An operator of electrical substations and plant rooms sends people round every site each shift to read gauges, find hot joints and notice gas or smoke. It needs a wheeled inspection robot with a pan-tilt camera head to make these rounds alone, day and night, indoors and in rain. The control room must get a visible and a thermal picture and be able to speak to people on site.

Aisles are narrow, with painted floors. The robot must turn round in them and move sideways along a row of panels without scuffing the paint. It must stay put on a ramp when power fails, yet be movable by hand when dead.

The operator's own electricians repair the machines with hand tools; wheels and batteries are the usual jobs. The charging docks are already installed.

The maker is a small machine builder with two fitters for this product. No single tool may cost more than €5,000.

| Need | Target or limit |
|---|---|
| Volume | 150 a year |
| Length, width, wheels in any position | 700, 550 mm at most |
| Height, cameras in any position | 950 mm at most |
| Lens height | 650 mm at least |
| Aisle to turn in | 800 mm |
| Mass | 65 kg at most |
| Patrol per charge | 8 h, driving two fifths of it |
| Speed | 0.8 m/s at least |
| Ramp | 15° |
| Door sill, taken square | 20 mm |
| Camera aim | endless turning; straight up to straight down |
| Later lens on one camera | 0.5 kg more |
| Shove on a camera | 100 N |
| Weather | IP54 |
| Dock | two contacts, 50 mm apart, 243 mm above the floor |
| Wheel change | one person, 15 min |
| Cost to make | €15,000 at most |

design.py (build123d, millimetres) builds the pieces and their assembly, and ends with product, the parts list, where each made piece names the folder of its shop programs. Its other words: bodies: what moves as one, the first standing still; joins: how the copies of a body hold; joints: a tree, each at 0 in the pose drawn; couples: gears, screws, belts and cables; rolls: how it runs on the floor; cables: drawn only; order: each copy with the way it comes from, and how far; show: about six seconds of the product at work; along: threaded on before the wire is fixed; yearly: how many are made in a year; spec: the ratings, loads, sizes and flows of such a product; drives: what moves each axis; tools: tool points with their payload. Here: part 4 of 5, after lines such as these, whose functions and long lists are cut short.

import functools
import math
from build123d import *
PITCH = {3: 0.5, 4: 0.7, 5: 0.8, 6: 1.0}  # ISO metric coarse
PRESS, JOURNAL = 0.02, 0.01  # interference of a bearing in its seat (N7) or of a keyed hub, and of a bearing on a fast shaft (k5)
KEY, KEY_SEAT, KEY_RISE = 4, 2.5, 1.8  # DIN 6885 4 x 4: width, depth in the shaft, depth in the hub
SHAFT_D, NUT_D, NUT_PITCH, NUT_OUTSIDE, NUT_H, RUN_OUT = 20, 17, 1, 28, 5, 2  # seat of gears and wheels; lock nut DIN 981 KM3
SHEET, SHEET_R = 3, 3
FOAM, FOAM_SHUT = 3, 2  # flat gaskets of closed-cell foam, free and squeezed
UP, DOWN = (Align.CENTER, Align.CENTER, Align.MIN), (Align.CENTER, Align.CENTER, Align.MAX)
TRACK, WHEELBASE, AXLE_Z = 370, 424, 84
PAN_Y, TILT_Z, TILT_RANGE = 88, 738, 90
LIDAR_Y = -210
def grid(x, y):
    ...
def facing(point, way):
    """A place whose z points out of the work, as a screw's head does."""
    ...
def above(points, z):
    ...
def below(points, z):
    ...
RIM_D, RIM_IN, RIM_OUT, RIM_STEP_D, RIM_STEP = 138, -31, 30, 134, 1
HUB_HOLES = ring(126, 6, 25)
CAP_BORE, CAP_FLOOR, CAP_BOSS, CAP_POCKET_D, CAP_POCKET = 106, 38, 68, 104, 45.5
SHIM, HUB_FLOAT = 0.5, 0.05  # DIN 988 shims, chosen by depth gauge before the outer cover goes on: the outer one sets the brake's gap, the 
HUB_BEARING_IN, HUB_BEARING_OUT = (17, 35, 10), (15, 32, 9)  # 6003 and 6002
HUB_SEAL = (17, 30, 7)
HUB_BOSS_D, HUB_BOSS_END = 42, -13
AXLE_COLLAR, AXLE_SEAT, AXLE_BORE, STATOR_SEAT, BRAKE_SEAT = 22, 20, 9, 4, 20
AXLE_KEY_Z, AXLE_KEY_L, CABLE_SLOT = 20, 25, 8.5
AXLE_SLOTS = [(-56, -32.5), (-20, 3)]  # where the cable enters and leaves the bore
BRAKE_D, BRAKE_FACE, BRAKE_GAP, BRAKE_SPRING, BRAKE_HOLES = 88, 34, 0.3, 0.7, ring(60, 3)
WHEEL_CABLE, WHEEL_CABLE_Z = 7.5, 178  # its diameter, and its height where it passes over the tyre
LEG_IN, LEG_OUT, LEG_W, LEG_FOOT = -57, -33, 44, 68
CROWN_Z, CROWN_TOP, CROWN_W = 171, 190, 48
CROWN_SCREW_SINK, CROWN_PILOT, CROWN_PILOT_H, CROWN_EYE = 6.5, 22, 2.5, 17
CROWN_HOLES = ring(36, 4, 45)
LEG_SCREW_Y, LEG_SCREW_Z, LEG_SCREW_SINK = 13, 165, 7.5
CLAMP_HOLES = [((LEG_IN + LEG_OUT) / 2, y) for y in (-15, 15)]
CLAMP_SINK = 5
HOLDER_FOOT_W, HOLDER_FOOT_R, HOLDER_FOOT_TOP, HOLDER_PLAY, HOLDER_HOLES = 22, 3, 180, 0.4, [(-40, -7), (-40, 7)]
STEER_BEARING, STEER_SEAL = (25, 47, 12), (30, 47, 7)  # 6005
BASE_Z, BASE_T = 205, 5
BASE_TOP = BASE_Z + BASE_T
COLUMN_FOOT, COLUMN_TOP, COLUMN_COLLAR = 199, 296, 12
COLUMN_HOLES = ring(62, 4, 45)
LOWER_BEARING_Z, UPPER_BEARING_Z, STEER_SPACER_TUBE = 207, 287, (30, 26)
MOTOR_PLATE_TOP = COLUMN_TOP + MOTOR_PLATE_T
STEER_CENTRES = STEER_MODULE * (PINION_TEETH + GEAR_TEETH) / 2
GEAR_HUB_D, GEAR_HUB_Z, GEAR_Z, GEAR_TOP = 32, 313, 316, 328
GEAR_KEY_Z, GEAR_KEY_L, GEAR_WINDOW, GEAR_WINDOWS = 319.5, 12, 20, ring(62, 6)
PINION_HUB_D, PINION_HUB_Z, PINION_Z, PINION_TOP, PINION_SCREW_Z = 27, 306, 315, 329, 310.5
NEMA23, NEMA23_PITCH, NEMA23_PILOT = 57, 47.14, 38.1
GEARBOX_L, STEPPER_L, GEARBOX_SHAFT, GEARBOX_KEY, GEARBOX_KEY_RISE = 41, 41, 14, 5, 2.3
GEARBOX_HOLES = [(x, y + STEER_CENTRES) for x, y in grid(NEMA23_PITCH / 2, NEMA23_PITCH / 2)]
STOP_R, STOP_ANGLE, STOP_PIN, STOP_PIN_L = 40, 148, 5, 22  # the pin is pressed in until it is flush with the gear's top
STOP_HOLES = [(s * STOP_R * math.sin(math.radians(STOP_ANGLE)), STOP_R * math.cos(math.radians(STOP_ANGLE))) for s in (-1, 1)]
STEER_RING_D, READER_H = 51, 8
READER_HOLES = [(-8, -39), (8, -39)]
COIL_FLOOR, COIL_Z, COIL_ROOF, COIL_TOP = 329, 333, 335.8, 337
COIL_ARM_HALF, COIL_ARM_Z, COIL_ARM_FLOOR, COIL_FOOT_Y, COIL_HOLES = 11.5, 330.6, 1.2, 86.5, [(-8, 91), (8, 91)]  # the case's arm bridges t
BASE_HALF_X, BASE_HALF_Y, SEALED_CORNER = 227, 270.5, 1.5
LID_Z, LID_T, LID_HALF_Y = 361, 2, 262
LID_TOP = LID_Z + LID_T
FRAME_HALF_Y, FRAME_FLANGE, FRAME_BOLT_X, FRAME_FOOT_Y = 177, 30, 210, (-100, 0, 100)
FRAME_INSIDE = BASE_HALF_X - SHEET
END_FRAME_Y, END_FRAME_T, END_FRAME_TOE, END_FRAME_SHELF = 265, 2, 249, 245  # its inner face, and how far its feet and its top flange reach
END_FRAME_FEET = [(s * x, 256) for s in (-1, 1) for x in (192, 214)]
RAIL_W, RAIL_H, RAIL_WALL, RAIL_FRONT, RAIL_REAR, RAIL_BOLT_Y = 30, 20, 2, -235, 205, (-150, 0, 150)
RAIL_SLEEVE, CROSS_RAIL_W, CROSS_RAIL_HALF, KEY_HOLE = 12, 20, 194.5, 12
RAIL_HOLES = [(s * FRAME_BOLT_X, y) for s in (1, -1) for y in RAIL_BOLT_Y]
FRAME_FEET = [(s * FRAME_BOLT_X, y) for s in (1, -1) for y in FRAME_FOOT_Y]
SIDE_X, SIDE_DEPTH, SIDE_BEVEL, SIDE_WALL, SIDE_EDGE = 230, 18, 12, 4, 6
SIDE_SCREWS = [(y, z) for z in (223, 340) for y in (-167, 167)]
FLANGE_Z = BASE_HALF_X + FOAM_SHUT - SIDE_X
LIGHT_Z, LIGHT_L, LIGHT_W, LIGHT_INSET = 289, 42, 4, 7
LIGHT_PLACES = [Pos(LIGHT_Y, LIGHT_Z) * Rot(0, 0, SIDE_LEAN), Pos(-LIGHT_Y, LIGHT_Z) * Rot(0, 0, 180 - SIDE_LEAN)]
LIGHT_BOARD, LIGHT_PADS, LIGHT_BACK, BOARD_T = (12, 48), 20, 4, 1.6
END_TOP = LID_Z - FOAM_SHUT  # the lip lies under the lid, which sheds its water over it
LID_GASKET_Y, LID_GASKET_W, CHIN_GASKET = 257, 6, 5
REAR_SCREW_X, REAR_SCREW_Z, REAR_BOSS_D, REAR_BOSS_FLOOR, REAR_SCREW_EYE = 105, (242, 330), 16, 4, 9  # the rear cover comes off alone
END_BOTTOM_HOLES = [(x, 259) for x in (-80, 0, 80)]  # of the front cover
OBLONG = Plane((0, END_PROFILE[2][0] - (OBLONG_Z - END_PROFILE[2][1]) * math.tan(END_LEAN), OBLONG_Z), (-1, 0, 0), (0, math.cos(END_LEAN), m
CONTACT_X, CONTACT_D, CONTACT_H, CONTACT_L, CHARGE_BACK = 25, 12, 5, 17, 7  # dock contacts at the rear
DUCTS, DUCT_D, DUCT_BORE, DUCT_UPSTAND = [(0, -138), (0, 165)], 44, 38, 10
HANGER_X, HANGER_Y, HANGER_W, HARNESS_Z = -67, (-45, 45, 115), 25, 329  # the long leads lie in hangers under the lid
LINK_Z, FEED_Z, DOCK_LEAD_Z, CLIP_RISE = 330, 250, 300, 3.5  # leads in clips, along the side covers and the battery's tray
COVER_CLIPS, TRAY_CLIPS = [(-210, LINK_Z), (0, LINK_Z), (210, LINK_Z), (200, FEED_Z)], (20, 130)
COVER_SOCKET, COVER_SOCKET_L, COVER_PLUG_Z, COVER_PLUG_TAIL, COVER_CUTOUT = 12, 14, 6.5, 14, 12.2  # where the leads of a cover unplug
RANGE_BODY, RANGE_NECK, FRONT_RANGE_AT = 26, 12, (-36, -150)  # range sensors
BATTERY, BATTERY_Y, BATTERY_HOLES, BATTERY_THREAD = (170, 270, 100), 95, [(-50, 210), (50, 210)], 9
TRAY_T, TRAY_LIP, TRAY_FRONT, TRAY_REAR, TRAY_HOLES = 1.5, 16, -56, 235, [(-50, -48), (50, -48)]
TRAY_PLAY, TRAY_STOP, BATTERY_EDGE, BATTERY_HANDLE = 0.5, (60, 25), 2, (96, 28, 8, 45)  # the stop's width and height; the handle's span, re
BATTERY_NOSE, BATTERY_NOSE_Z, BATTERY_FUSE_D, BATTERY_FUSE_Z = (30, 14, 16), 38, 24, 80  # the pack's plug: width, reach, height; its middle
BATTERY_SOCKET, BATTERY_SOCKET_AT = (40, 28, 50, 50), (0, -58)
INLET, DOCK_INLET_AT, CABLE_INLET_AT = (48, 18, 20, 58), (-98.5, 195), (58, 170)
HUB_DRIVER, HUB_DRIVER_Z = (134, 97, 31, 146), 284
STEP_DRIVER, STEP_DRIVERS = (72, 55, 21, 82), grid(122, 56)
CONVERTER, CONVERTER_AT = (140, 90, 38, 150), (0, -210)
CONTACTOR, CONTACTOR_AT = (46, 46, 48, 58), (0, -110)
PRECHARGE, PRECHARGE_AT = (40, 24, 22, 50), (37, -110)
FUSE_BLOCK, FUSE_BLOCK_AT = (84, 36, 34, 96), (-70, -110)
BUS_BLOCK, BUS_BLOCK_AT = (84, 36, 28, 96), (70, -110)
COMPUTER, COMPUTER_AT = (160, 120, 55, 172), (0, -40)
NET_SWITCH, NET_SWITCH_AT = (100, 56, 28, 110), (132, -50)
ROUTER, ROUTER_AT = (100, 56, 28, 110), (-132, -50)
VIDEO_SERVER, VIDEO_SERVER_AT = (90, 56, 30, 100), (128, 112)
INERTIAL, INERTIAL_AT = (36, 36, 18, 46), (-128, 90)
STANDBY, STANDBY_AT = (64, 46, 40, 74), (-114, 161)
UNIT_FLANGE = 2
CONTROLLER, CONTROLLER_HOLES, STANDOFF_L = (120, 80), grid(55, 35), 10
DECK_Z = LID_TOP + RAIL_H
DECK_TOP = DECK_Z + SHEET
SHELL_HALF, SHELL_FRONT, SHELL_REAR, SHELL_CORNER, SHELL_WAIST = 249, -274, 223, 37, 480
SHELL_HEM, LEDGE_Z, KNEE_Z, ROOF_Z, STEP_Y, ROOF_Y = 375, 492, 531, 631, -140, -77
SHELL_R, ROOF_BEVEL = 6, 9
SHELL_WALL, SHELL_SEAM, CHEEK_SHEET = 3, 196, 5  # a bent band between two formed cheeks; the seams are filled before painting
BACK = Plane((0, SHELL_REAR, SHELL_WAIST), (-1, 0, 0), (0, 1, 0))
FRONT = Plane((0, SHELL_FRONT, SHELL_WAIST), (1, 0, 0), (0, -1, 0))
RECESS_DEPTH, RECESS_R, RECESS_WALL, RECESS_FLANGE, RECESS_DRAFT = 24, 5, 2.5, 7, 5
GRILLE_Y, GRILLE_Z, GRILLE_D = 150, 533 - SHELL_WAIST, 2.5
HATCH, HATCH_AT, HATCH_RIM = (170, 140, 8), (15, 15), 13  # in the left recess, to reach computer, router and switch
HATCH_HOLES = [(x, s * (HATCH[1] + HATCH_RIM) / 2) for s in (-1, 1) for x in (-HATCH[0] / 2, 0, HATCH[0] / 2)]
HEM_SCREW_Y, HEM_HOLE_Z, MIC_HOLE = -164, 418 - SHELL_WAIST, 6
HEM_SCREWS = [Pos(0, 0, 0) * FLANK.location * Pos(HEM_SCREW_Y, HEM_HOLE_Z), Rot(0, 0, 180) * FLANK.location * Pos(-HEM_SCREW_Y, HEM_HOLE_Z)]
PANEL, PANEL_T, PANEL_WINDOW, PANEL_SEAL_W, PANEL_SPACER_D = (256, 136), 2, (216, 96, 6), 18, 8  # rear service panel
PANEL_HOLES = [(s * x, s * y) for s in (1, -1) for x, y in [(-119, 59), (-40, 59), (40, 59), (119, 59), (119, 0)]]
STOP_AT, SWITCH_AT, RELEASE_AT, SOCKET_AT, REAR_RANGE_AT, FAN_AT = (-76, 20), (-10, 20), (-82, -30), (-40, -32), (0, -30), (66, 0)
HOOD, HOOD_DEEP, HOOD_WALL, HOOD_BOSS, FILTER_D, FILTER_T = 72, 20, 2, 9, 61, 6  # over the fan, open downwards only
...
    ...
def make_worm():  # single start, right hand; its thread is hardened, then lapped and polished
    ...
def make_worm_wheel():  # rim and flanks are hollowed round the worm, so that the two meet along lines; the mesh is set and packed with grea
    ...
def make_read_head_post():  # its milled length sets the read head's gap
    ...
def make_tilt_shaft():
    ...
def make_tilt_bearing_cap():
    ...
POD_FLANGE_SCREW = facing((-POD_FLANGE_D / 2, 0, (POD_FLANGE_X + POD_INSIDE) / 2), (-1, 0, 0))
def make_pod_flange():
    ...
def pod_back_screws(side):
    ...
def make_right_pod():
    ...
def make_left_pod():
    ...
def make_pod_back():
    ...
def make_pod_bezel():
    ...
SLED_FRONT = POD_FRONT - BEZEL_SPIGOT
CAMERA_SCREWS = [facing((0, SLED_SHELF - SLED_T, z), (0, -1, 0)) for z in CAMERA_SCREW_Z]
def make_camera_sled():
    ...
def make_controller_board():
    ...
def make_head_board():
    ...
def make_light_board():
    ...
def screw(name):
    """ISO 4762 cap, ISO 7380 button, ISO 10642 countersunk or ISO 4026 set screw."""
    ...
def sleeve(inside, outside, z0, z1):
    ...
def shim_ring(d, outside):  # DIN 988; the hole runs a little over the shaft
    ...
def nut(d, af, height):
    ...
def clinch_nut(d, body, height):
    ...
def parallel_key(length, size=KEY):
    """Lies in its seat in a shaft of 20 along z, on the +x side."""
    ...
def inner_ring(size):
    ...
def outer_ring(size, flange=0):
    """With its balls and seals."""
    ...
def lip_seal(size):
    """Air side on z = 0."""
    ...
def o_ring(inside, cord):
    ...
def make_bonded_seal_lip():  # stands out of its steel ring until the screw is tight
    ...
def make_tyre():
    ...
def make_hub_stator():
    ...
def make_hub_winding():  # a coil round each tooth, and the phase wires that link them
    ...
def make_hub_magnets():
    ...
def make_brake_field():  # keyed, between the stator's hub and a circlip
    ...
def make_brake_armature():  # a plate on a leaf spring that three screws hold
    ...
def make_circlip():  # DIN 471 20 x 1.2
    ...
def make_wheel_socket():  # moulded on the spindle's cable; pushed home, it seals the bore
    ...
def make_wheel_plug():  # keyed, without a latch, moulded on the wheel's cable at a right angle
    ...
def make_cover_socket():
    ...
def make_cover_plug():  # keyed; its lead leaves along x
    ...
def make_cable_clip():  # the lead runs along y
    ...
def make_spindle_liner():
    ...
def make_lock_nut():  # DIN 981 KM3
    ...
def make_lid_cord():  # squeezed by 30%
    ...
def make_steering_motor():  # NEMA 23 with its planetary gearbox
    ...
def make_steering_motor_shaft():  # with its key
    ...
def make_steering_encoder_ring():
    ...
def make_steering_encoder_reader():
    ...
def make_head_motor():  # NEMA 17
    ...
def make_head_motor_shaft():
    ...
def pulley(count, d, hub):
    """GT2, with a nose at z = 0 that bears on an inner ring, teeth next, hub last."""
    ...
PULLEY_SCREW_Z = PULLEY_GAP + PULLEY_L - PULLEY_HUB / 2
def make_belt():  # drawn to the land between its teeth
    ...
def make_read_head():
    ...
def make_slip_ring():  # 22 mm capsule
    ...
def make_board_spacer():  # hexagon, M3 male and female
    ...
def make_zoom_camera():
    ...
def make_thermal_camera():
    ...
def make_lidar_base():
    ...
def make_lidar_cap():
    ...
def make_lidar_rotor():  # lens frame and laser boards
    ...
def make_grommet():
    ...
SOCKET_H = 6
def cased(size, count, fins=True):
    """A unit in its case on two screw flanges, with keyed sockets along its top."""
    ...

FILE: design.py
BATTERY_INSERTS = [(x, y - BATTERY_Y) for x, y in BATTERY_HOLES]


def make_battery():  # has no leads: it leaves its socket as it slides out behind the rear cover
    (width, length, height), (nose_w, nose_l, nose_h) = BATTERY, BATTERY_NOSE
    with BuildPart() as battery:
        Box(width, length, height, align=UP)
        chamfer(battery.edges(), BATTERY_EDGE)
        span, reach, t, z = BATTERY_HANDLE
        with BuildSketch(Plane((0, length / 2, z))):  # a bow handle to pull and carry it by
            RectangleRounded(span + t, 2 * reach, 12)
            RectangleRounded(span - t, 2 * (reach - t), 12 - t, mode=Mode.SUBTRACT)
        extrude(amount=t / 2, both=True)
        with Locations((0, -(length + nose_l) / 2, BATTERY_NOSE_Z - TRAY_T)):
            Box(nose_w, nose_l, nose_h)
        chamfer(battery.faces().sort_by(Axis.Y)[0].edges(), BATTERY_EDGE)
        with Locations(facing((0, length / 2, BATTERY_FUSE_Z), (0, 1, 0))):  # the cap of its fuse
            disc(BATTERY_FUSE_D, 0, SOCKET_H)
        with Locations(*below(BATTERY_INSERTS, 0)):
            hole(5, BATTERY_THREAD)
    return battery.part


def make_battery_socket():  # its floating contacts take up the pack's play in the tray
    case, (nose_w, nose_l, nose_h) = cased(BATTERY_SOCKET, 2, False), BATTERY_NOSE
    floor = BATTERY_Y - BATTERY[1] / 2 - nose_l - 0.5 - BATTERY_SOCKET_AT[1]
    with BuildPart() as socket:
        add(case)
        block(-nose_w / 2, nose_w / 2, floor, BATTERY_SOCKET[1], BATTERY_NOSE_Z - nose_h / 2, BATTERY_NOSE_Z + nose_h / 2, Mode.SUBTRACT)
    return socket.part


def operator(head, height, rise):
    """Front part of a 22 mm panel switch."""
    with BuildPart() as part:
        disc(head, rise - height, rise)
        fillet(part.faces().sort_by(Axis.Z)[-1].edges(), height / 2)
        disc(18, 11, rise - height)
        disc(29.5, 0, 11)
        disc(22, -13, 0)
    return part.part


def make_contact_block(width, length):  # latches on the end of the front part
    with BuildPart() as contacts:
        block(-14, 14, -14, 14, -19, -13)
        block(-width / 2, width / 2, -length / 2, length / 2, -47, -19)
    return contacts.part


def make_charge_socket():  # GX16
    with BuildPart() as socket:
        disc(19, 0, 2)
        disc(16, -12, 8)
        disc(13, 1, 8, Mode.SUBTRACT)
    return socket.part


def make_socket_cap():
    with BuildPart() as cap:
        spin(turned([(2, 20), (10, 20, 1)], [(2, 16), (8, 16), (8, 0), (10, 0)]))
    return cap.part


def make_fan():
    with BuildPart() as fan:
        pad((FAN, FAN, 4), -FAN_T, 0)
        disc(FAN - 3, -FAN_T, 0, Mode.SUBTRACT)
        disc(31, -FAN_T + 1, 0)
        block(-FAN / 2, FAN / 2, -1.5, 1.5, -3, 0)
        with PolarLocations(0, 7):
            with Locations(Pos(20, 0, -14) * Rot(40, 0, 0)):
                Box(12, 18, 1)
        with Locations(*grid(FAN_PITCH / 2, FAN_PITCH / 2)):
            hole(4, FAN_T)
    return fan.part


def make_hem_filter():  # stuck under the deck's edge: it lets the fan's air out and keeps spray and dust from coming in
    half = [(SHELL_HALF - SHELL_CORNER, SHELL_FRONT), (SHELL_HALF, SHELL_FRONT + SHELL_CORNER), (SHELL_HALF, SHELL_REAR)]
    edge = inset(half + [(-x, y) for x, y in half[::-1]], SHELL_WALL - HEM_FILTER_SQUEEZE)
    with BuildPart() as mat:
        with BuildSketch(Plane.XY.offset(DECK_Z)):
            add(rounded(edge, SHELL_R - SHELL_WALL))
            add(rounded(inset(edge, HEM_FILTER_W), 0), mode=Mode.SUBTRACT)
        extrude(amount=-FILTER_T)
    return mat.part


def make_speaker():
    with BuildPart() as speaker:
        with Locations((0, 10)):  # its shut box covers all the holes
            pad((56, 80, 4), 0, 24)
            pad((48, 74, 2), 0, 4, Mode.SUBTRACT)
        with Locations((0, 0, 4)):
            Cone(23, 8, 6, align=UP, mode=Mode.SUBTRACT)
    return speaker.part


def make_gas_sensor():
    with BuildPart() as sensor:
        with Locations((0, 10)):
            pad((56, 80, 4), 0, 24)
            pad((48, 74, 2), 0, 4, Mode.SUBTRACT)
    return sensor.part


def make_range_sensor():  # its window looks half way between z and -y
    half = RANGE_BODY / 2
    with BuildPart() as sensor:
        extrude(rounded([(-half, 0), (half, 0), (half, 22), (5, 22), (-half, 4)], 0, Plane.YZ), half, both=True)
        with Locations(facing((0, -4, 13), (0, -1, 1))):
            hole(16, 1)
        disc(16, -RANGE_NECK, 0)
    return sensor.part


def make_microphone():  # capsule in its rubber holder
    with BuildPart() as microphone:
        disc(16, 0, 7)
        disc(MIC_HOLE, 0, 1, Mode.SUBTRACT)
    return microphone.part


# ================================================================ places
MODULES = [Pos(x, y) * Rot(0, 0, 180 * (y > 0)) for x, y in CORNERS]  # the motors lie towards the middle
FORKS = [Pos(x, y) * Rot(0, 0, 180 * (x < 0)) for x, y in CORNERS]  # the legs lie inboard
WHEELS = [fork * Pos(0, 0, AXLE_Z) * Rot(0, 90, 0) for fork in FORKS]
PINIONS = [module * Pos(0, STEER_CENTRES) * Rot(0, 0, 90) for module in MODULES]
HALVES = [Rot(0, 0, 0), Rot(0, 0, 180)]
SIDES = [half * Plane((SIDE_X, 0, 0), (0, 1, 0), (1, 0, 0)).location for half in HALVES]
LIGHTS = [side * place for side in SIDES for place in LIGHT_PLACES]
RECESSES = [Plane((s * (SHELL_HALF - SHELL_WALL), 0, SHELL_WAIST), (0, -s, 0), (-s, 0, 0)).location for s in (1, -1)]
GRILLES = [recess * Pos(-s * GRILLE_Y, GRILLE_Z, RECESS_FLOOR + RECESS_WALL) for recess, s in zip(RECESSES, (1, -1))]
SERVICE = BACK.location
ON_PANEL = SERVICE * Pos(0, 0, FOAM_SHUT + PANEL_T)
OPERATORS = [ON_PANEL * Pos(*at) for at in (STOP_AT, SWITCH_AT, RELEASE_AT)]
RANGE_SENSORS = [Pos(*FRONT_RANGE_AT, BASE_Z) * Rot(0, 180, 0), ON_PANEL * Pos(*REAR_RANGE_AT)]  # they watch the floor ahead and astern for low obstacles, drops and the dock
ON_HATCH = RECESSES[1] * Pos(*HATCH_AT, RECESS_FLOOR) * Rot(0, 180, 0)  # z runs outwards from the recess's floor
HANGERS = [Pos(HANGER_X, y, LID_Z) for y in HANGER_Y]
COVER_SOCKETS = [*(half * LIGHT_SOCKET_ON for half in HALVES), DOCK_SOCKET_ON]
TRAY_WALL = -BATTERY[0] / 2 - TRAY_PLAY - TRAY_T
CLIPS = [side * place * Rot(0, 0, 90) for side in SIDES for place in below(COVER_CLIPS, SIDE_DEPTH - SIDE_WALL)] + [Pos(TRAY_WALL, y, DOCK_LEAD_Z) * Rot(0, -90, 0) for y in TRAY_CLIPS]
ON_BASE, ON_DECK, LIDAR, HEAD = Pos(0, 0, BASE_TOP), Pos(0, 0, DECK_TOP), Pos(0, LIDAR_Y), Pos(0, PAN_Y)
DRIVES = [HEAD * PAN_DRIVE, HEAD * TILT_DRIVE]
WORMS = [drive * WORM_ON * Rot(0, 0, 90) for drive in DRIVES]
HEAD_MOTORS = [drive * MOTOR_ON for drive in DRIVES]
WORM_BEARINGS = [worm * end * Pos(0, 0, LUG_IN) for worm in WORMS for end in (Pos(), Rot(180, 0, 0))]
LARGE_PULLEYS = [worm * Rot(180, 0, 0) * Pos(0, 0, WORM_SEAT) for worm in WORMS]
SMALL_PULLEYS = [motor * Pos(0, 0, WORM_SEAT - LUG_IN) for motor in HEAD_MOTORS]
BELTS = [drive * Plane((-WORM_SEAT - PULLEY_GAP - 1.5 - BELT_W / 2, -WORM_CENTRES, WORM_Z), (0, -1, 0), (1, 0, 0)).location for drive in DRIVES]
TILTS = [HEAD * end for end in TILT_ENDS]
PODS = [Plane((s * POD_X, PAN_Y, TILT_Z), (-1, 0, 0), (0, 1, 0)).location for s in (1, -1)]
PAN_BEARINGS = [HEAD * Pos(0, 0, z) for z in PAN_BEARING_Z]
PEDESTAL_SEATS = [HEAD * place for place in above(PEDESTAL_HOLES, PEDESTAL_TOP - PEDESTAL_SINK)]
STEER_BEARINGS = [module * Pos(0, 0, z) for module in MODULES for z in (LOWER_BEARING_Z, UPPER_BEARING_Z)]
FRAME_UNITS = [(half * HUB_DRIVER_ON, HUB_DRIVER) for half in HALVES]
HEAD_BOARD_Z = BOX_FLOOR + STANDOFF_L
CONTROLLER_Z = DECK_Z + STANDOFF_L


def each(outer, inner):
    return [a * b for a in outer for b in inner]


def radial(r, z):
    return facing((r, 0, z), (1, 0, 0))


# Screws and nuts are set with thread locker, which also seals those that pass an upright outer wall.
# It is kept off the ABS, which it would crack: the screws that pass covers and shell have a dry locking patch (DIN 267-28), and neutral silicone under their heads.
PATCHED = ("Side cover screw", "End cover screw", "Rear cover screw", "Hem screw", "Panel screw", "Hatch screw")
SCREWS = {
    "Inner hub screw": "ISO10642 M3x12", "Outer hub screw": "ISO10642 M3x10", "Crown screw": "ISO4762 M5x20", "Leg screw": "ISO4762 M6x16", "Axle cap screw": "ISO4762 M5x16",
    "Column screw": "ISO4762 M4x16", "Motor plate screw": "ISO7380 M4x16", "Gearbox screw": "ISO7380 M5x16", "Steering stop screw": "ISO4762 M5x6", "Reader screw": "ISO4762 M3x10",
    "Pinion set screw": "ISO4026 M4x4", "Frame screw": "ISO7380 M6x12", "Tray screw": "ISO7380 M4x6", "Battery screw": "ISO7380 M5x12", "Base unit screw": "ISO7380 M3x6",
    "Hub driver screw": "ISO7380 M3x5", "Rail screw": "ISO4762 M6x35", "End cover screw": "ISO7380 M4x8", "Side cover screw": "ISO10642 M4x12", "Deck unit screw": "ISO7380 M3x5",
    "Controller screw": "ISO7380 M3x6", "Bracket screw": "ISO7380 M4x8", "Post screw": "ISO4762 M6x16", "Head plate screw": "ISO10642 M6x16", "Hem screw": "ISO7380 M3x8",
    "Panel screw": "ISO7380 M4x16", "Fan screw": "ISO4762 M4x30", "Riser screw": "ISO4762 M4x12", "Lidar screw": "ISO4762 M6x20", "Pedestal screw": "ISO4762 M6x45",
    "Pan lock screw": "ISO4026 M6x12", "Slip ring screw": "ISO7380 M3x6", "Pan drive screw": "ISO7380 M4x16", "Tilt drive screw": "ISO7380 M4x12", "Read post screw": "ISO10642 M3x12",
    "Head motor screw": "ISO7380 M3x8", "Pulley set screw": "ISO4026 M3x5", "Wheel set screw": "ISO4026 M3x5", "Tilt cap screw": "ISO10642 M3x12", "Tilt stop screw": "ISO4762 M5x6",
    "Head board screw": "ISO7380 M3x6", "Head lid screw": "ISO4762 M3x10", "Pod flange screw": "ISO10642 M4x12", "Flange set screw": "ISO4026 M5x16", "Pod back screw": "ISO10642 M3x10",
    "Bezel screw": "ISO10642 M3x12", "Sled screw": "ISO7380 M3x6", "Camera screw": "ISO7380 M3x6", "Armature screw": "ISO7380 M3x6",
    "Tie screw": "ISO7380 M4x10", "End frame screw": "ISO7380 M4x10", "Hatch screw": "ISO7380 M4x12", "Read head screw": "ISO7380 M3x10",
    "Holder screw": "ISO7380 M3x16", "Coil case screw": "ISO4762 M3x35", "Rear cover screw": "ISO7380 M4x10",
}


def screws(name, places):
    return [place * screw(SCREWS[name]) for place in places]


def put(part, places):
    return [place * part for place in places]


if __name__ == "__main__":
    lock_nut, short_key, small_clinch_nut = make_lock_nut(), parallel_key(GEAR_KEY_L), clinch_nut(4, 7.9, 2)
    assembly = Compound(children=[
        Pos(0, 0, BASE_Z) * make_base_plate(),  # Base plate-1
        *put(make_tyre(), WHEELS),  # Tyre
        *put(make_hub_drum(), WHEELS),  # Hub drum
        *put(make_inner_hub_cover(), WHEELS),  # Inner hub cover
        *put(make_outer_hub_cover(), WHEELS),  # Outer hub cover
        *screws("Inner hub screw", each(WHEELS, below(HUB_HOLES, RIM_IN))),  # Inner hub screw
        *screws("Outer hub screw", each(WHEELS, above(HUB_HOLES, RIM_OUT))),  # Outer hub screw
        *put(make_hub_magnets(), WHEELS),  # Hub magnet ring
        *put(make_hub_stator(), WHEELS),  # Hub stator
        *put(make_hub_winding(), WHEELS),  # Hub winding
        *put(sleeve(40, 60, HUB_BOSS_END + 0.5, HUB_BOSS_END + 0.5 + BOARD_T), WHEELS),  # Hub sensor board
        *put(sleeve(HUB_BOSS_D + 0.04, 52, HUB_BOSS_END - 5, HUB_BOSS_END), WHEELS),  # Hub encoder ring
        *put(make_brake_field(), WHEELS),  # Wheel brake field
        *put(make_brake_armature(), WHEELS),  # Wheel brake armature
        *screws("Armature screw", each(WHEELS, below(BRAKE_HOLES, CAP_FLOOR - BRAKE_SPRING))),  # Armature screw
        *put(make_axle(), WHEELS),  # Axle
        *put(make_circlip(), each(WHEELS, [Pos(0, 0, BRAKE_FACE)])),  # Brake circlip
        *put(shim_ring(HUB_BEARING_IN[0], 24), each(WHEELS, [Pos(0, 0, HUB_BOSS_END)])),  # Float shim
        *put(shim_ring(HUB_BEARING_OUT[0], 21), each(WHEELS, [Pos(0, 0, CAP_FLOOR - SHIM)])),  # Brake shim
        *put(sleeve(WHEEL_CABLE, AXLE_BORE, AXLE_SLOTS[0][1], AXLE_SLOTS[1][0]), WHEELS),  # Cable potting
        *put(parallel_key(AXLE_KEY_L), each(WHEELS, [Pos(0, 0, AXLE_KEY_Z)])),  # Axle key
        *put(inner_ring(HUB_BEARING_IN), each(WHEELS, [Pos(0, 0, HUB_BEARING_Z)])),  # Inboard bearing inner ring
        *put(outer_ring(HUB_BEARING_IN), each(WHEELS, [Pos(0, 0, HUB_BEARING_Z)])),  # Inboard bearing outer ring
        *put(inner_ring(HUB_BEARING_OUT), each(WHEELS, [Pos(0, 0, CAP_FLOOR)])),  # Outboard bearing inner ring
        *put(outer_ring(HUB_BEARING_OUT), each(WHEELS, [Pos(0, 0, CAP_FLOOR)])),  # Outboard bearing outer ring
        *put(lip_seal(HUB_SEAL), each(WHEELS, [Pos(0, 0, RIM_IN + 1)])),  # Hub seal
        *put(make_fork_crown(), FORKS),  # Fork crown
        *put(make_fork_leg(), FORKS),  # Fork leg
        *put(make_axle_cap(), FORKS),  # Axle cap
        *screws("Crown screw", each(FORKS, below(CROWN_HOLES, CROWN_Z + CROWN_SCREW_SINK))),  # Crown screw
        *screws("Leg screw", each(each(FORKS, LEG_SCREWS), [Pos(0, 0, -LEG_SCREW_SINK)])),  # Leg screw

        *screws("Axle cap screw", each(FORKS, below(CLAMP_HOLES, LEG_FOOT + CLAMP_SINK))),  # Axle cap screw
        *put(make_steering_column(), MODULES),  # Steering column
        *screws("Column screw", each(MODULES, below(COLUMN_HOLES, BASE_Z))),  # Column screw
        *put(inner_ring(STEER_BEARING), STEER_BEARINGS),  # Steering bearing inner ring
        *put(outer_ring(STEER_BEARING), STEER_BEARINGS),  # Steering bearing outer ring
        *put(lip_seal(STEER_SEAL), each(MODULES, [Pos(0, 0, COLUMN_FOOT + C)])),  # Steering seal
        *put(make_steering_spindle(), MODULES),  # Steering spindle
        *put(make_wheel_socket(), FORKS),  # Wheel socket
        *put(make_wheel_plug(), FORKS),  # Wheel plug
        *put(make_plug_holder(), FORKS),  # Plug holder
        *screws("Holder screw", each(FORKS, above(HOLDER_HOLES, HOLDER_FOOT_TOP))),  # Holder screw
        *put(make_spindle_liner(), MODULES),  # Spindle liner
        *put(make_steering_spacer(), MODULES),  # Steering spacer
        *put(make_motor_plate(), MODULES),  # Motor plate
        *screws("Motor plate screw", each(MODULES, above(COLUMN_HOLES, MOTOR_PLATE_TOP))),  # Motor plate screw
        *put(make_steering_motor(), each(PINIONS, [Pos(0, 0, COLUMN_TOP)])),  # Steering motor
        *put(make_steering_motor_shaft(), each(PINIONS, [Pos(0, 0, COLUMN_TOP)])),  # Steering motor shaft
        *screws("Gearbox screw", each(MODULES, above(GEARBOX_HOLES, MOTOR_PLATE_TOP))),  # Gearbox screw
        *put(make_steering_pinion(), PINIONS),  # Steering pinion
        *screws("Pinion set screw", each(PINIONS, [radial(GEARBOX_SHAFT / 2 + 6, PINION_SCREW_Z)])),  # Pinion set screw
        *put(make_steering_gear(), MODULES),  # Steering gear
        *put(short_key, each(MODULES, [Pos(0, 0, GEAR_KEY_Z)])),  # Gear key
        *put(lock_nut, each(MODULES, [Pos(0, 0, GEAR_TOP)])),  # Spindle nut
        *put(sleeve(0, STOP_PIN + JOURNAL, 0, STOP_PIN_L), each(MODULES, [Pos(0, STOP_R, GEAR_TOP - STOP_PIN_L)])),  # Steering stop pin
        *screws("Steering stop screw", each(MODULES, above(STOP_HOLES, MOTOR_PLATE_TOP))),  # Steering stop screw
        *put(make_steering_encoder_ring(), MODULES),  # Steering encoder ring
        *put(make_steering_encoder_reader(), each(MODULES, [Pos(0, 0, MOTOR_PLATE_TOP)])),  # Steering encoder reader
        *screws("Reader screw", each(MODULES, above(READER_HOLES, MOTOR_PLATE_TOP + READER_H - 3))),  # Reader screw
        *put(make_coil_hub(), MODULES),  # Coil hub
        *put(make_coil_case(), MODULES),  # Coil case
        *screws("Coil case screw", each(MODULES, above(COIL_HOLES, COIL_Z))),  # Coil case screw
        *put(make_side_frame(), HALVES),  # Side frame
        *screws("Frame screw", below(FRAME_FEET, BASE_Z)),  # Frame screw
        *put(clinch_nut(6, 11, 4), below(RAIL_HOLES, LID_Z - SHEET)),  # Frame nut
        *put(clinch_nut(6, 11, 4), above(FRAME_FEET, BASE_TOP + SHEET)),  # Foot nut
        *put(sleeve(4, STANDOFF_HOLE[4], 0, 20), each(SIDES, above(SIDE_SCREWS, FRAME_INSIDE - SIDE_X))),  # Cover standoff
        *put(make_end_frame(), HALVES),  # End frame
        *put(small_clinch_nut, each(HALVES, above(END_FRAME_FEET, BASE_TOP + END_FRAME_T))),  # End frame nut
        *screws("End frame screw", each(HALVES, below(END_FRAME_FEET, BASE_Z))),  # End frame screw
        *screws("Tie screw", each(HALVES, SIDE_TIE_SCREWS) + each(HALVES, END_TIE_SCREWS)),  # Tie screw
        *put(cased(HUB_DRIVER, 3), [place for place, _ in FRAME_UNITS]),  # Hub driver
        *screws("Hub driver screw", each(unit_screws(FRAME_UNITS), [Rot(180, 0, 0)])),  # Hub driver screw
        *put(cased(STEP_DRIVER, 4), [ON_BASE * place for place, _ in BASE_UNITS[:4]]),  # Steering driver
        ON_BASE * BASE_UNITS[4][0] * cased(CONVERTER, 2),  # Converter-1
        ON_BASE * BASE_UNITS[5][0] * cased(CONTACTOR, 4, False),  # Contactor-1
        ON_BASE * BASE_UNITS[6][0] * cased(FUSE_BLOCK, 6, False),  # Fuse block-1
        ON_BASE * BASE_UNITS[7][0] * cased(BUS_BLOCK, 6, False),  # Bus block-1
        ON_BASE * BASE_UNITS[8][0] * cased(PRECHARGE, 1, False),  # Precharge unit-1
        ON_BASE * BASE_UNITS[9][0] * make_battery_socket(),  # Battery socket-1
        *put(cased(INLET, 2, False), [ON_BASE * BASE_UNITS[10][0], ON_DECK * DECK_UNITS[6][0]]),  # Inlet diode
        *screws("Base unit screw", each([ON_BASE * Pos(0, 0, UNIT_FLANGE)], unit_screws(BASE_UNITS))),  # Base unit screw
        ON_BASE * make_battery_tray(),  # Battery tray-1
        *screws("Tray screw", above(TRAY_HOLES, BASE_TOP + TRAY_T)),  # Tray screw
        ON_BASE * Pos(0, BATTERY_Y, TRAY_T) * make_battery(),  # Battery-1
        *screws("Battery screw", below(BATTERY_HOLES, BASE_Z)),  # Battery screw
        Pos(0, 0, LID_Z) * make_chassis_lid(),  # Chassis lid-1
        *put(make_cable_hanger(), HANGERS),  # Cable hanger
        *put(make_lid_gasket(), each(HALVES, [Pos(0, LID_GASKET_Y, END_TOP)])),  # Lid gasket
        *put(make_chin_gasket(), each(HALVES, [Pos(0, BASE_HALF_Y + CHIN_GASKET / 2, BASE_Z)])),  # Chin gasket
        HALVES[1] * make_end_cover(),  # End cover-1
        *screws("End cover screw", each(HALVES[1:], below(END_BOTTOM_HOLES, BASE_Z - SHEET))),  # End cover screw
        make_rear_cover(),  # Rear cover-1
        *put(make_cover_bracket(), [Pos(s * REAR_SCREW_X, 0) for s in (-1, 1)]),  # Cover bracket
        *put(small_clinch_nut, each(REAR_BOSSES, below([(0, 0)], -END_FRAME_T))),  # Rear cover nut
        *screws("Rear cover screw", each(REAR_BOSSES, [Pos(0, 0, REAR_BOSS_FLOOR)])),  # Rear cover screw
        *put(make_cover_socket(), COVER_SOCKETS),  # Cover socket
        *put(nut(COVER_SOCKET, 15, 3), [place * Pos(0, 0, -t - 3) for place, t in zip(COVER_SOCKETS, (SHEET, SHEET, END_FRAME_T))]),  # Cover socket nut
        *put(make_cover_plug(), COVER_SOCKETS),  # Cover plug
        *put(make_cable_clip(), CLIPS),  # Cable clip
        HALVES[1] * OBLONG.location * make_front_insert(),  # Front insert-1
        OBLONG.location * make_charge_block(),  # Charge block-1
        *put(make_charge_contact(), [OBLONG.location * Pos(s * CONTACT_X, 0) for s in (-1, 1)]),  # Charge contact
        *put(nut(5, 8, 4.7), [OBLONG.location * Pos(s * CONTACT_X, 0, -CHARGE_BACK - 4.7) for s in (-1, 1)]),  # Contact nut
        *put(make_side_cover(), SIDES),  # Side cover
        *put(make_side_flange(), each(SIDES, [Pos(0, 0, FLANGE_Z)])),  # Side flange
        *put(make_side_gasket(), each(SIDES, [Pos(0, 0, FLANGE_Z - FOAM)])),  # Side gasket
        *screws("Side cover screw", each(SIDES, above(SIDE_SCREWS, SIDE_DEPTH))),  # Side cover screw
        *put(make_light_lens(), LIGHTS),  # Light lens
        *put(make_light_board(), each(LIGHTS, [Pos(LIGHT_W / 2 - LIGHT_INSET - LIGHT_BOARD[0] / 2, 0, -LIGHT_BACK - BOARD_T)])),  # Light board
        *put(make_rail(), [Pos(s * FRAME_BOLT_X, 0, LID_TOP + RAIL_H / 2) for s in (1, -1)]),  # Rail
        *put(sleeve(6.4, RAIL_SLEEVE, 0, RAIL_H), above(RAIL_HOLES, LID_TOP)),  # Rail sleeve
        *put(make_cross_rail(), [HEAD * Pos(0, s * POST_Y, LID_TOP + RAIL_H / 2) for s in (-1, 1)]),  # Cross rail
        *put(make_cable_duct(), above(DUCTS, LID_TOP)),  # Cable duct
        make_deck(),  # Deck-1
        make_hem_filter(),  # Hem filter-1
        *screws("Rail screw", above(RAIL_HOLES, DECK_TOP)),  # Rail screw
        ON_DECK * DECK_UNITS[0][0] * cased(COMPUTER, 5),  # Computer-1
        ON_DECK * DECK_UNITS[1][0] * cased(NET_SWITCH, 5, False),  # Network switch-1
        ON_DECK * DECK_UNITS[2][0] * cased(ROUTER, 1),  # Router-1
        ON_DECK * DECK_UNITS[3][0] * cased(VIDEO_SERVER, 2),  # Video server-1
        ON_DECK * DECK_UNITS[4][0] * cased(INERTIAL, 1, False),  # Inertial unit-1
        ON_DECK * DECK_UNITS[5][0] * cased(STANDBY, 2, False),  # Standby battery-1
        *screws("Deck unit screw", each([ON_DECK * Pos(0, 0, UNIT_FLANGE)], unit_screws(DECK_UNITS))),  # Deck unit screw
        *put(sleeve(3, STANDOFF_HOLE[3], 0, STANDOFF_L), each([HEAD], above(CONTROLLER_HOLES, DECK_Z))),  # Board standoff
        HEAD * Pos(0, 0, CONTROLLER_Z) * make_controller_board(),  # Controller board-1
        *screws("Controller screw", each([HEAD], above(CONTROLLER_HOLES, CONTROLLER_Z + BOARD_T))),  # Controller screw
        LIDAR * make_lidar_bracket(),  # Lidar bracket-1
        LIDAR * Pos(0, 0, HAT_TOP) * make_grommet(),  # Grommet-1
        make_rear_frame(),  # Rear frame-1
        *put(small_clinch_nut, below(BRACKET_HOLES, DECK_Z)),  # Deck nut
        *put(small_clinch_nut, each([LIDAR], below(RISER_HOLES, HAT_TOP - SHEET))),  # Riser nut
        *put(small_clinch_nut, each([SERVICE], below(PANEL_HOLES, -SHELL_WALL - SHEET))),  # Panel nut
        *screws("Bracket screw", above(BRACKET_HOLES, DECK_TOP + SHEET)),  # Bracket screw
        *put(make_post(), each([HEAD], above(POSTS, DECK_TOP))),  # Post
        *screws("Post screw", each([HEAD], below(POSTS, DECK_Z - RAIL_WALL))),  # Post screw
        HEAD * Pos(0, 0, HEAD_PLATE_Z) * make_head_plate(),  # Head plate-1
        *screws("Head plate screw", each([HEAD], above(POSTS, HEAD_PLATE_TOP))),  # Head plate screw
        make_upper_shell(),  # Upper shell-1
        make_right_shell_cheek(),  # Right shell cheek-1
        make_left_shell_cheek(),  # Left shell cheek-1
        *put(make_shell_strap(), [Pos(s * SHELL_SEAM, 0) for s in (1, -1)]),  # Shell strap
        make_drip_rail(),  # Drip rail-1
        *screws("Hem screw", HEM_SCREWS),  # Hem screw
        RECESSES[0] * make_right_recess_panel(),  # Right recess panel-1
        RECESSES[1] * make_left_recess_panel(),  # Left recess panel-1
        ON_HATCH * Pos(0, 0, -RECESS_WALL - PANEL_T) * make_hatch_frame(),  # Hatch frame-1
        *put(small_clinch_nut, each([ON_HATCH], below(HATCH_HOLES, -RECESS_WALL - PANEL_T))),  # Hatch nut
        ON_HATCH * Pos(0, 0, FOAM_SHUT - FOAM) * make_hatch_gasket(),  # Hatch gasket-1
        ON_HATCH * Pos(0, 0, FOAM_SHUT) * make_hatch(),  # Hatch-1
        *screws("Hatch screw", each([ON_HATCH], above(HATCH_HOLES, FOAM_SHUT + PANEL_T))),  # Hatch screw
        GRILLES[0] * make_gas_sensor(),  # Gas sensor-1
        GRILLES[1] * make_speaker(),  # Speaker-1
        FRONT.location * Pos(0, HEM_HOLE_Z, -SHELL_WALL) * Rot(180, 0, 0) * make_microphone(),  # Microphone-1
        SERVICE * Pos(0, 0, FOAM_SHUT - FOAM) * make_panel_gasket(),  # Panel gasket-1
        SERVICE * Pos(0, 0, FOAM_SHUT) * make_service_panel(),  # Service panel-1
        *put(sleeve(4.3, PANEL_SPACER_D, 0, FOAM_SHUT), each([SERVICE], above(PANEL_HOLES, 0))),  # Panel spacer
        *screws("Panel screw", each([ON_PANEL], above(PANEL_HOLES, 0))),  # Panel screw
        OPERATORS[0] * operator(40, 19, 39),  # Stop button-1
        OPERATORS[1] * operator(26, 10, 24),  # Main switch-1
        OPERATORS[2] * operator(22, 4, 16),  # Release button-1
        *put(nut(22, 26, 4), each(OPERATORS, [Pos(0, 0, -PANEL_T - 4)])),  # Switch nut
        OPERATORS[0] * make_contact_block(20, 38),  # Stop button contacts-1
        OPERATORS[1] * make_contact_block(44, 44),  # Main switch contacts-1
        OPERATORS[2] * make_contact_block(20, 28),  # Release button contacts-1
        ON_PANEL * Pos(*SOCKET_AT) * make_charge_socket(),  # Charge socket-1
        ON_PANEL * Pos(*SOCKET_AT) * make_socket_cap(),  # Socket cap-1
        *put(make_range_sensor(), RANGE_SENSORS),  # Range sensor
        *put(nut(16, 19, 2.5), [place * Pos(0, 0, -t - 2.5) for place, t in zip([*RANGE_SENSORS, ON_PANEL * Pos(*SOCKET_AT)], (BASE_T, PANEL_T, PANEL_T))]),  # Socket nut
        ON_PANEL * Pos(*FAN_AT, -PANEL_T) * make_fan(),  # Fan-1
        ON_PANEL * Pos(*FAN_AT) * sleeve(0, FILTER_D, 0, FILTER_T),  # Fan filter-1
        ON_PANEL * Pos(*FAN_AT) * make_fan_hood(),  # Fan hood-1
        *screws("Fan screw", each([ON_PANEL], above(FAN_HOLES, HOOD_DEEP))),  # Fan screw
        LIDAR * Pos(0, 0, (LEDGE_Z + RISER_NOTCH_H - GASKET_T) / 2) * make_riser_gasket(),  # Riser gasket-1
        LIDAR * make_lidar_riser(),  # Lidar riser-1
        *screws("Riser screw", each([LIDAR], above(RISER_HOLES, RISER_WELL_Z))),  # Riser screw
        LIDAR * Pos(0, 0, RISER_TOP) * make_lidar_base(),  # Lidar base-1
        LIDAR * Pos(0, 0, RISER_TOP) * make_lidar_rotor(),  # Lidar rotor-1
        LIDAR * Pos(0, 0, RISER_TOP + LIDAR_BASE_H) * sleeve(LIDAR_WINDOW_D - 6, LIDAR_WINDOW_D, 0, LIDAR_WINDOW_H),  # Lidar window-1
        LIDAR * Pos(0, 0, RISER_TOP + LIDAR_BASE_H + LIDAR_WINDOW_H) * make_lidar_cap(),  # Lidar cap-1
        *screws("Lidar screw", [LIDAR * Pos(s * EAR_X, 0, RISER_TOP + LIDAR_BASE_H - LIDAR_EAR_SINK) for s in (-1, 1)]),  # Lidar screw
        HEAD * Pos(0, 0, (ROOF_Z + PEDESTAL_SEAL_Z - GASKET_T) / 2) * make_pedestal_gasket(),  # Pedestal gasket-1
        HEAD * make_pedestal(),  # Pedestal-1
        *put(sleeve(BONDED_SEAL_WEB, BONDED_SEAL[1], 0, BONDED_SEAL[2]), PEDESTAL_SEATS),  # Bonded seal ring
        *put(make_bonded_seal_lip(), PEDESTAL_SEATS),  # Bonded seal lip
        *screws("Pedestal screw", each(PEDESTAL_SEATS, [Pos(0, 0, BONDED_SEAL[2])])),  # Pedestal screw
        *screws("Pan lock screw", each([HEAD], PAN_LOCKS)),  # Pan lock screw
        HEAD * make_pan_post(),  # Pan post-1
        HEAD * Pos(0, 0, POST_RING_Z + POST_GROOVE_W / 2) * o_ring(*POST_RING),  # Post O-ring-1
        HEAD * Pos(0, 0, PAN_FOOT_Z) * make_slip_ring(),  # Slip ring-1
        *screws("Slip ring screw", each([HEAD], below(SLIP_RING_HOLES, PAN_FOOT_Z - 2.5))),  # Slip ring screw
        *put(inner_ring(PAN_BEARING), PAN_BEARINGS),  # Pan bearing inner ring
        *put(outer_ring(PAN_BEARING), PAN_BEARINGS),  # Pan bearing outer ring
        HEAD * make_pan_spacer(),  # Pan spacer-1
        HEAD * Pos(0, 0, NECK_Z + C) * lip_seal(PAN_SEAL),  # Pan seal-1
        HEAD * Pos(0, 0, PAN_NUT_Z) * lock_nut,  # Pan nut-1
        HEAD * make_head_box(),  # Head box-1
        *put(make_worm_wheel(), DRIVES),  # Worm wheel
        *put(short_key, each(DRIVES, [Pos(0, 0, WHEEL_KEY_Z)])),  # Wheel key
        *screws("Wheel set screw", [DRIVES[1] * radial(SHAFT_D / 2 - KEY_SEAT + KEY + 5, WHEEL_SCREW_Z)]),  # Wheel set screw
        *put(sleeve(*ENCODER_RING[:2], ENCODER_Z, ENCODER_Z + ENCODER_RING[2]), DRIVES),  # Head encoder ring
        *put(make_read_head_post(), each([HEAD], READ_POSTS)),  # Read head post
        *put(make_read_head(), each([HEAD], READ_POSTS)),  # Read head
        *screws("Read head screw", each(each([HEAD], READ_POSTS), above(READ_HEAD_HOLES, READ_HEAD_Z + READ_HEAD_T))),  # Read head screw
        *screws("Read post screw", each([HEAD], READ_POST_SCREWS)),  # Read post screw
        *put(make_worm_bracket(), DRIVES),  # Worm bracket
        *screws("Pan drive screw", each([HEAD], DRIVE_SCREWS[:2])),  # Pan drive screw
        *screws("Tilt drive screw", each([HEAD], DRIVE_SCREWS[2:])),  # Tilt drive screw
        *put(make_worm(), WORMS),  # Worm
        *put(inner_ring(WORM_BEARING), WORM_BEARINGS),  # Worm bearing inner ring
        *put(outer_ring(WORM_BEARING, 1), WORM_BEARINGS),  # Worm bearing outer ring
        *put(nut(6, 10, 3), each(WORMS, [Pos(0, 0, WORM_SEAT)])),  # Worm nut
        *put(pulley(LARGE_PULLEY, WORM_BEARING[0], 18), LARGE_PULLEYS),  # Worm pulley
        *put(pulley(SMALL_PULLEY, 5, 16), SMALL_PULLEYS),  # Motor pulley
        *screws("Pulley set screw", each(LARGE_PULLEYS, [radial(WORM_FLAT + 5, PULLEY_SCREW_Z)]) + each(SMALL_PULLEYS, [radial(7, PULLEY_SCREW_Z)])),  # Pulley set screw
        *put(make_belt(), BELTS),  # Belt
        *put(make_head_motor(), HEAD_MOTORS),  # Head motor
        *put(make_head_motor_shaft(), HEAD_MOTORS),  # Head motor shaft

        *screws("Head motor screw", each(HEAD_MOTORS, above(MOTOR_HOLES, LUG_OUT - LUG_IN))),  # Head motor screw
        *put(make_board_spacer(), each([HEAD], above(HEAD_BOARD_POSTS, BOX_FLOOR))),  # Board spacer
        HEAD * Pos(*HEAD_BOARD_AT, HEAD_BOARD_Z) * make_head_board(),  # Head board-1
        *screws("Head board screw", each([HEAD], above(HEAD_BOARD_POSTS, HEAD_BOARD_Z + BOARD_T))),  # Head board screw
        TILTS[0] * make_tilt_shaft(),  # Tilt shaft-1
        TILTS[0] * make_tilt_spacer(),  # Tilt spacer-1
        *put(make_tilt_bearing_cap(), TILTS),  # Tilt bearing cap
        *screws("Tilt cap screw", each([HEAD], TILT_CAP_SCREWS)),  # Tilt cap screw
        *put(inner_ring(TILT_BEARING), each(TILTS, [Pos(0, 0, TILT_BEARING_X)])),  # Tilt bearing inner ring
        *put(outer_ring(TILT_BEARING), each(TILTS, [Pos(0, 0, TILT_BEARING_X)])),  # Tilt bearing outer ring
        *put(lip_seal(TILT_SEAL), each(TILTS, [Pos(0, 0, BOX_HALF_X - C) * Rot(180, 0, 0)])),  # Tilt seal
        *screws("Tilt stop screw", each([HEAD], [*TILT_STOP_SCREWS, facing((-POD_INSIDE, 0, TILT_Z + TILT_STOP_R), (1, 0, 0))])),  # Tilt stop screw
        HEAD * make_lid_cord(),  # Lid cord-1
        HEAD * make_head_lid(),  # Head lid-1
        HEAD * Pos(0, TOP_CAP_Y, HEAD_LID_TOP) * make_top_cap(),  # Top cap-1
        *screws("Head lid screw", each([HEAD], above(BOX_LID_HOLES, HEAD_LID_SINK))),  # Head lid screw
        *put(make_pod_flange(), TILTS),  # Pod flange
        *screws("Pod flange screw", each(TILTS, below(POD_FLANGE_HOLES, POD_FLANGE_X))),  # Pod flange screw
        *screws("Flange set screw", each(TILTS, [POD_FLANGE_SCREW])),  # Flange set screw
        PODS[0] * make_right_pod(),  # Right pod-1
        PODS[1] * make_left_pod(),  # Left pod-1
        *put(make_pod_back(), PODS),  # Pod back
        *screws("Pod back screw", [pod_at * place for pod_at, side in zip(PODS, (1, -1)) for place in pod_back_screws(side)]),  # Pod back screw
        *put(make_pod_bezel(), PODS),  # Pod bezel
        *screws("Bezel screw", each(PODS, above(POD_PORTS, POD_FRONT + BEZEL_T))),  # Bezel screw
        *put(make_camera_sled(), PODS),  # Camera sled
        *screws("Sled screw", each(PODS, below(SLED_SCREWS, SLED_FRONT - SLED_T))),  # Sled screw
        PODS[0] * make_zoom_camera(),  # Zoom camera-1
        PODS[1] * make_thermal_camera(),  # Thermal camera-1
        *screws("Camera screw", each(PODS, CAMERA_SCREWS)),  # Camera screw
        PODS[0] * Pos(0, 0, SLED_FRONT + WINDOW_SEAT - WINDOW_T) * sleeve(0, WINDOW_D, 0, WINDOW_T),  # Glass window-1
        PODS[1] * Pos(0, 0, SLED_FRONT + WINDOW_SEAT - WINDOW_T) * sleeve(0, WINDOW_D, 0, WINDOW_T),  # Germanium window-1
    ])


# ================================================================ product
def made(material, finish, *names):
    return {name: {"folder": name.lower().replace(" ", "_"), "material": material, "finish": finish} for name in names}


def bought(what, finish, material, grams, **more):
    return {"bought": what, "finish": finish, "material": material, "grams": grams, **more}


def thread(d, start, end, male=False, pitch=None):
    return {"male": male, "d": d, "pitch": pitch or PITCH[d], "from": list(start), "to": list(end)}


def bearing(name, what, *grams):
    return {f"{name} {part} ring": bought(what, "steel", "bearing steel 100Cr6", g) if g else {"bought": what} for part, g in zip(("inner", "outer"), grams or (0, 0))}


def names(k, *pieces):
    """The copies in the k-th of several like groups; (piece, n) where a group has n."""
    counted = [piece if isinstance(piece, tuple) else (piece, 1) for piece in pieces]
    return [f"{name}-{k * n + i + 1}" for name, n in counted for i in range(n)]


def spot(place, x=0, y=0, z=0):
    return [round(v, 3) for v in (place * Pos(x, y, z)).position]


def way(place, x=0, y=0, z=1):
    return [round(v, 5) for v in (place * Pos(x, y, z)).position - place.position]


WHITE, GREY, DARK = "#f4f4f4 paint", "#8e9092 paint", "#26272a paint"
AL, AL_SHEET = "aluminium 6061-T6", "aluminium 5052-H32"
HUB_MOTOR = "hub motor stator 103 x 28, 27 slots, 48 V 250 W, with Hall, encoder and thermistor board"
STEER_MOTOR = "stepper motor NEMA 23 x 41, 0.55 N m, 3 A, with planetary gearbox 10:1"
HEAD_MOTOR = "stepper motor NEMA 17 x 34, 0.26 N m, 1 A, shaft 5 with a flat"
LIDAR_UNIT, SLIP_RING = "spinning lidar with its scan motor, 16 beams, 100 m, 24 V 10 W, Ethernet", "capsule slip ring 22 mm, 24 circuits, 2 A"
STOP_BUTTON, MAIN_SWITCH = "latching emergency stop mushroom, 40 across, for a 22 mm hole, with 2 NC contacts of 10 A", "rotary cam main switch for a 22 mm hole, 60 V DC 32 A"
LOCK_NUT = bought("slotted lock nut DIN 981 KM3, M17x1, 28 across, 5 high", "zinc steel", "steel", 12, threads=[thread(NUT_D, (0, 0, 0), (0, 0, NUT_H), pitch=NUT_PITCH)])
RELEASE_BUTTON, COUPLING = "push button for a 22 mm hole, hold to run, with 1 NO contact of 10 A", "sealed blind-mate connector pair, 16 across, 3 contacts of 12 A and 11 for signals, moulded on hybrid cable"
SHORT_KEY = bought("parallel key DIN6885 A 4 x 4 x 12", "steel", "steel C45", 1.4)
COVER_COUPLING, CHARGE_SOCKET = "sealed two-pole panel socket, neck M12x1, 60 V 10 A, with its right-angle plug", "two-pin charging socket for a 16 mm hole, 60 V 7 A, with a tethered rubber cap"
SCREWS_BOUGHT = {name: f"{size} with nylon locking patch" if name in PATCHED else size for name, size in SCREWS.items()}
SCREW_SEAL = "bonded seal M6, 6.7 x 11 x 1, nitrile, 400 bar"
CAMERA_THREADS = [thread(3, (0, SLED_SHELF, z), (0, SLED_SHELF + 5.5, z)) for z in CAMERA_SCREW_Z]
PIECES = {
    **made("ABS", WHITE, "Upper shell", "Side cover", "Side flange", "End cover", "Right recess panel", "Left recess panel"),
    **made(AL, "aluminium", "Base plate", "Hub drum", "Steering column", "Motor plate", "Post", "Head plate", "Worm bracket", "Tilt bearing cap", "Pod flange", "Steering spacer", "Pan spacer",
           "Tilt spacer", "Read head post"),
    **made(AL, "#a9abad paint", "Inner hub cover", "Outer hub cover"),
    **made(AL, "#1d1d1f aluminium", "Fork crown", "Fork leg", "Axle cap", "Rail", "Cross rail"),
    **made(AL, WHITE, "Lidar riser", "Head box", "Pod back", "Pod bezel"),
    **made(AL, GREY, "Pedestal"),
    **made("aluminium 6063-T6", WHITE, "Right pod", "Left pod"),
    **made(AL_SHEET, "aluminium", "Side frame", "End frame", "Battery tray", "Lidar bracket", "Rear frame", "Hatch frame", "Camera sled"),
    **made(AL_SHEET, DARK, "Chassis lid", "Deck"),
    **made(AL_SHEET, WHITE, "Service panel", "Hatch"),
    **made("aluminium 7075-T6", "#5b5a52 aluminium", "Steering gear"),
    **made("stainless steel 303", "stainless steel", "Steering spindle", "Pan post", "Tilt shaft"),
    **made("alloy steel 42CrMo4", "nickel", "Axle"),
    **made("alloy steel 42CrMo4", "blackened steel", "Steering pinion"),
    **made("alloy steel 42CrMo4", "polished steel", "Worm"),
    **made("phosphor bronze", "bronze", "Worm wheel"),
    **made("brass C360", "nickel", "Charge contact"),
    **made("PA12", WHITE, "Head lid", "Front insert", "Fan hood"),
    **made("PA12", DARK, "Top cap"),
    **made("PA12", "grey plastic", "Charge block", "Cable duct", "Cable hanger"),
    **made("resin", "#6fdc2c plastic", "Light lens"),
    **made("foam", "black rubber", "Riser gasket", "Pedestal gasket", "Lid gasket", "Chin gasket", "Panel gasket", "Hatch gasket"),
    **made("foam", "#e2e2e2 rubber", "Side gasket"),
    **made("FR4", "green plastic", "Controller board", "Head board", "Light board"),
    **made("ABS", WHITE, "Right shell cheek", "Left shell cheek", "Rear cover", "Drip rail"),
    **made("ABS", "white plastic", "Shell strap"),
    **made("PA12", "grey plastic", "Coil hub", "Coil case", "Cover bracket"),
    **made("PA12", "black plastic", "Plug holder"),
    **{name: {"bought": what, "finish": "stainless steel"} for name, what in SCREWS_BOUGHT.items()},
    **{name: {"bought": SCREWS_BOUGHT[name], "finish": "blackened steel"} for name in ("Hem screw", "Leg screw")},
    **{name: {"bought": what} for name, what in {"Frame nut": "CLINCH M6", "Foot nut": "CLINCH M6", **dict.fromkeys(("End frame nut", "Rear cover nut", "Deck nut", "Riser nut", "Panel nut", "Hatch nut"), "CLINCH M4"), "Cover standoff": "STANDOFF M4x20",
                                                 "Board standoff": "STANDOFF M3x10", "Contact nut": "ISO4032 M5", "Worm nut": "ISO4035 M6"}.items()},
    **bearing("Inboard bearing", "BEARING 6003"), **bearing("Outboard bearing", "BEARING 6002"), **bearing("Steering bearing", "BEARING 6005"), **bearing("Tilt bearing", "BEARING 6804"),
    **bearing("Pan bearing", "thin section bearing 30 x 42 x 7, radial, 2.9 kN", 9, 16), **bearing("Worm bearing", "flanged ball bearing F688, 8 x 16 x 5", 1.3, 3),
    **{name: bought("rotary shaft seal {} x {} x {}, type A, nbr".format(*size), "black rubber", "rubber NBR", grams)
       for name, size, grams in (("Hub seal", HUB_SEAL, 7), ("Steering seal", STEER_SEAL, 16), ("Pan seal", PAN_SEAL, 10), ("Tilt seal", TILT_SEAL, 3))},
    "Tyre": bought("solid rubber tyre 6.5 inch, 168 x 60, block tread", "#1c1c1c rubber", "rubber NR", 520),
    "Hub stator": bought(HUB_MOTOR, "steel", "laminated steel", 780),
    "Hub winding": bought(HUB_MOTOR, "copper", "copper", 260),
    "Hub sensor board": bought(HUB_MOTOR, "green plastic", "FR4", 8),
    "Hub magnet ring": bought("hub motor rotor ring 116 x 104 x 30, 30 magnets", "nickel", "steel and NdFeB", 450),
    "Hub encoder ring": bought("magnetic encoder ring 52 x 42, 1024 lines", "dark grey plastic", "bonded ferrite", 12),
    "Wheel brake field": bought("power-off permanent-magnet brake 88 across, 10 N m, 24 V 14 W, field with magnet and coil", "zinc steel", "steel", 340),
    "Wheel brake armature": bought("sprung armature of the power-off permanent-magnet brake, 88 across", "steel", "steel", 95),
    "Brake circlip": bought("shaft circlip DIN 471 20 x 1.2, groove 19 x 1.3", "blackened steel", "spring steel", 1.3),
    "Cable potting": bought("soft polyurethane potting compound", "black rubber", "rubber", 0.4),
    "Float shim": bought("shim ring 17 x 24 x 0.5, steel, DIN 988", "steel", "steel", 0.9),
    "Brake shim": bought("shim ring 15 x 21 x 0.5, steel, DIN 988", "steel", "steel", 0.7),
    "Wheel socket": bought(COUPLING, "black plastic", "PA6", 8),
    "Wheel plug": bought(COUPLING, "black plastic", "PA6", 9),
    "Spindle liner": bought("flanged plastic bush 10 x 12 x 8", "white plastic", "PA6", 0.4),
    "Cover socket": bought(COVER_COUPLING, "black plastic", "PA6", 4, threads=[thread(COVER_SOCKET, (0, 0, -COVER_SOCKET_L), (0, 0, -0.5), True, 1)]),
    "Cover plug": bought(COVER_COUPLING, "black plastic", "PA6", 4),
    "Cover socket nut": bought("hex lock nut M12x1, 15 across flats, 3 high", "nickel", "brass", 2, threads=[thread(COVER_SOCKET, (0, 0, 0), (0, 0, 3), pitch=1)]),
    "Cable clip": bought("self-adhesive cable clip 14 x 12, for leads up to 5", "white plastic", "PA6", 0.3),
    "Panel spacer": bought("aluminium round spacer M4 x 2, plain, outside 8", "aluminium", "aluminium 6061", 0.2),
    "Post O-ring": {"bought": "ORING {}x{}".format(*POST_RING), "finish": "black rubber", "material": "rubber NBR"},
    "Bonded seal ring": bought(SCREW_SEAL, "zinc steel", "steel", 0.32),
    "Bonded seal lip": bought(SCREW_SEAL, "black rubber", "rubber NBR", 0.023),
    "Steering stop pin": bought("hardened dowel pin 5 m6 x 22, steel, ISO 8734", "steel", "hardened steel, 60 HRC", 3.4),
    "Rail sleeve": bought("aluminium round spacer M6 x 20, plain, outside 12", "aluminium", "aluminium 6061", 4.4),
    "Lid cord": bought("silicone sponge cord 2 x 2, joined to a ring", "black rubber", "foam", 1),
    "Axle key": bought("parallel key DIN6885 A 4 x 4 x 25", "steel", "steel C45", 3),
    "Gear key": SHORT_KEY, "Wheel key": SHORT_KEY, "Spindle nut": LOCK_NUT, "Pan nut": LOCK_NUT,
    "Steering motor": bought(STEER_MOTOR, "black paint", "steel", 1000, threads=[thread(5, (x, y, 0), (x, y, -10)) for x, y in grid(NEMA23_PITCH / 2, NEMA23_PITCH / 2)]),
    "Steering motor shaft": bought(STEER_MOTOR, "steel", "steel", 55),
    "Steering encoder ring": bought("absolute magnetic encoder ring 51, bore 25", "steel", "steel", 60),
    "Steering encoder reader": bought("absolute magnetic encoder reader, 18 bit, 5 V", "black plastic", "PA6", 10),
    "Hub driver": bought("dual brushless servo driver 48 V, 2 x 15 A, CAN, with safe torque off", "black paint", "aluminium", 400),
    "Steering driver": bought("closed-loop stepper driver 48 V 4 A, CAN, with safe torque off", "black paint", "aluminium", 110),
    "Converter": bought("DC converter 48 V to 24 V, 200 W", "aluminium", "aluminium", 480),
    "Contactor": bought("DC contactor 48 V 50 A, coil 24 V 2 W, with mirror contact", "black plastic", "PA6", 190),
    "Precharge unit": bought("precharge relay 60 V with a resistor of 47 ohm, coil 24 V", "black plastic", "PA6", 40),
    "Fuse block": bought("fuse block 58 V, 30 A and 10 A, with charge diode", "black plastic", "PA6", 80),
    "Inlet diode": bought("charging inlet module 60 V, with 10 A fuse, blocking diode and bleed resistor", "black plastic", "PA6", 30),
    "Battery socket": bought("blind-mate battery socket 60 V 50 A, with two floating power contacts and four for signals", "black plastic", "PA6", 60),
    "Bus block": bought("fused distribution block 58 V, 2 x 15 A and 2 x 7.5 A, with terminals for brake supply, safe torque off and CAN", "grey plastic", "PA6", 110),
    "Battery": bought("lithium battery pack 48 V 25 Ah, 65 cells 21700, with 40 A fuse, protection board, thermistor, blind-mate plug and handle", "#27508c paint", "cells in an aluminium case", 5800,
                      threads=[thread(5, (x, y, 0), (x, y, BATTERY_THREAD)) for x, y in BATTERY_INSERTS]),
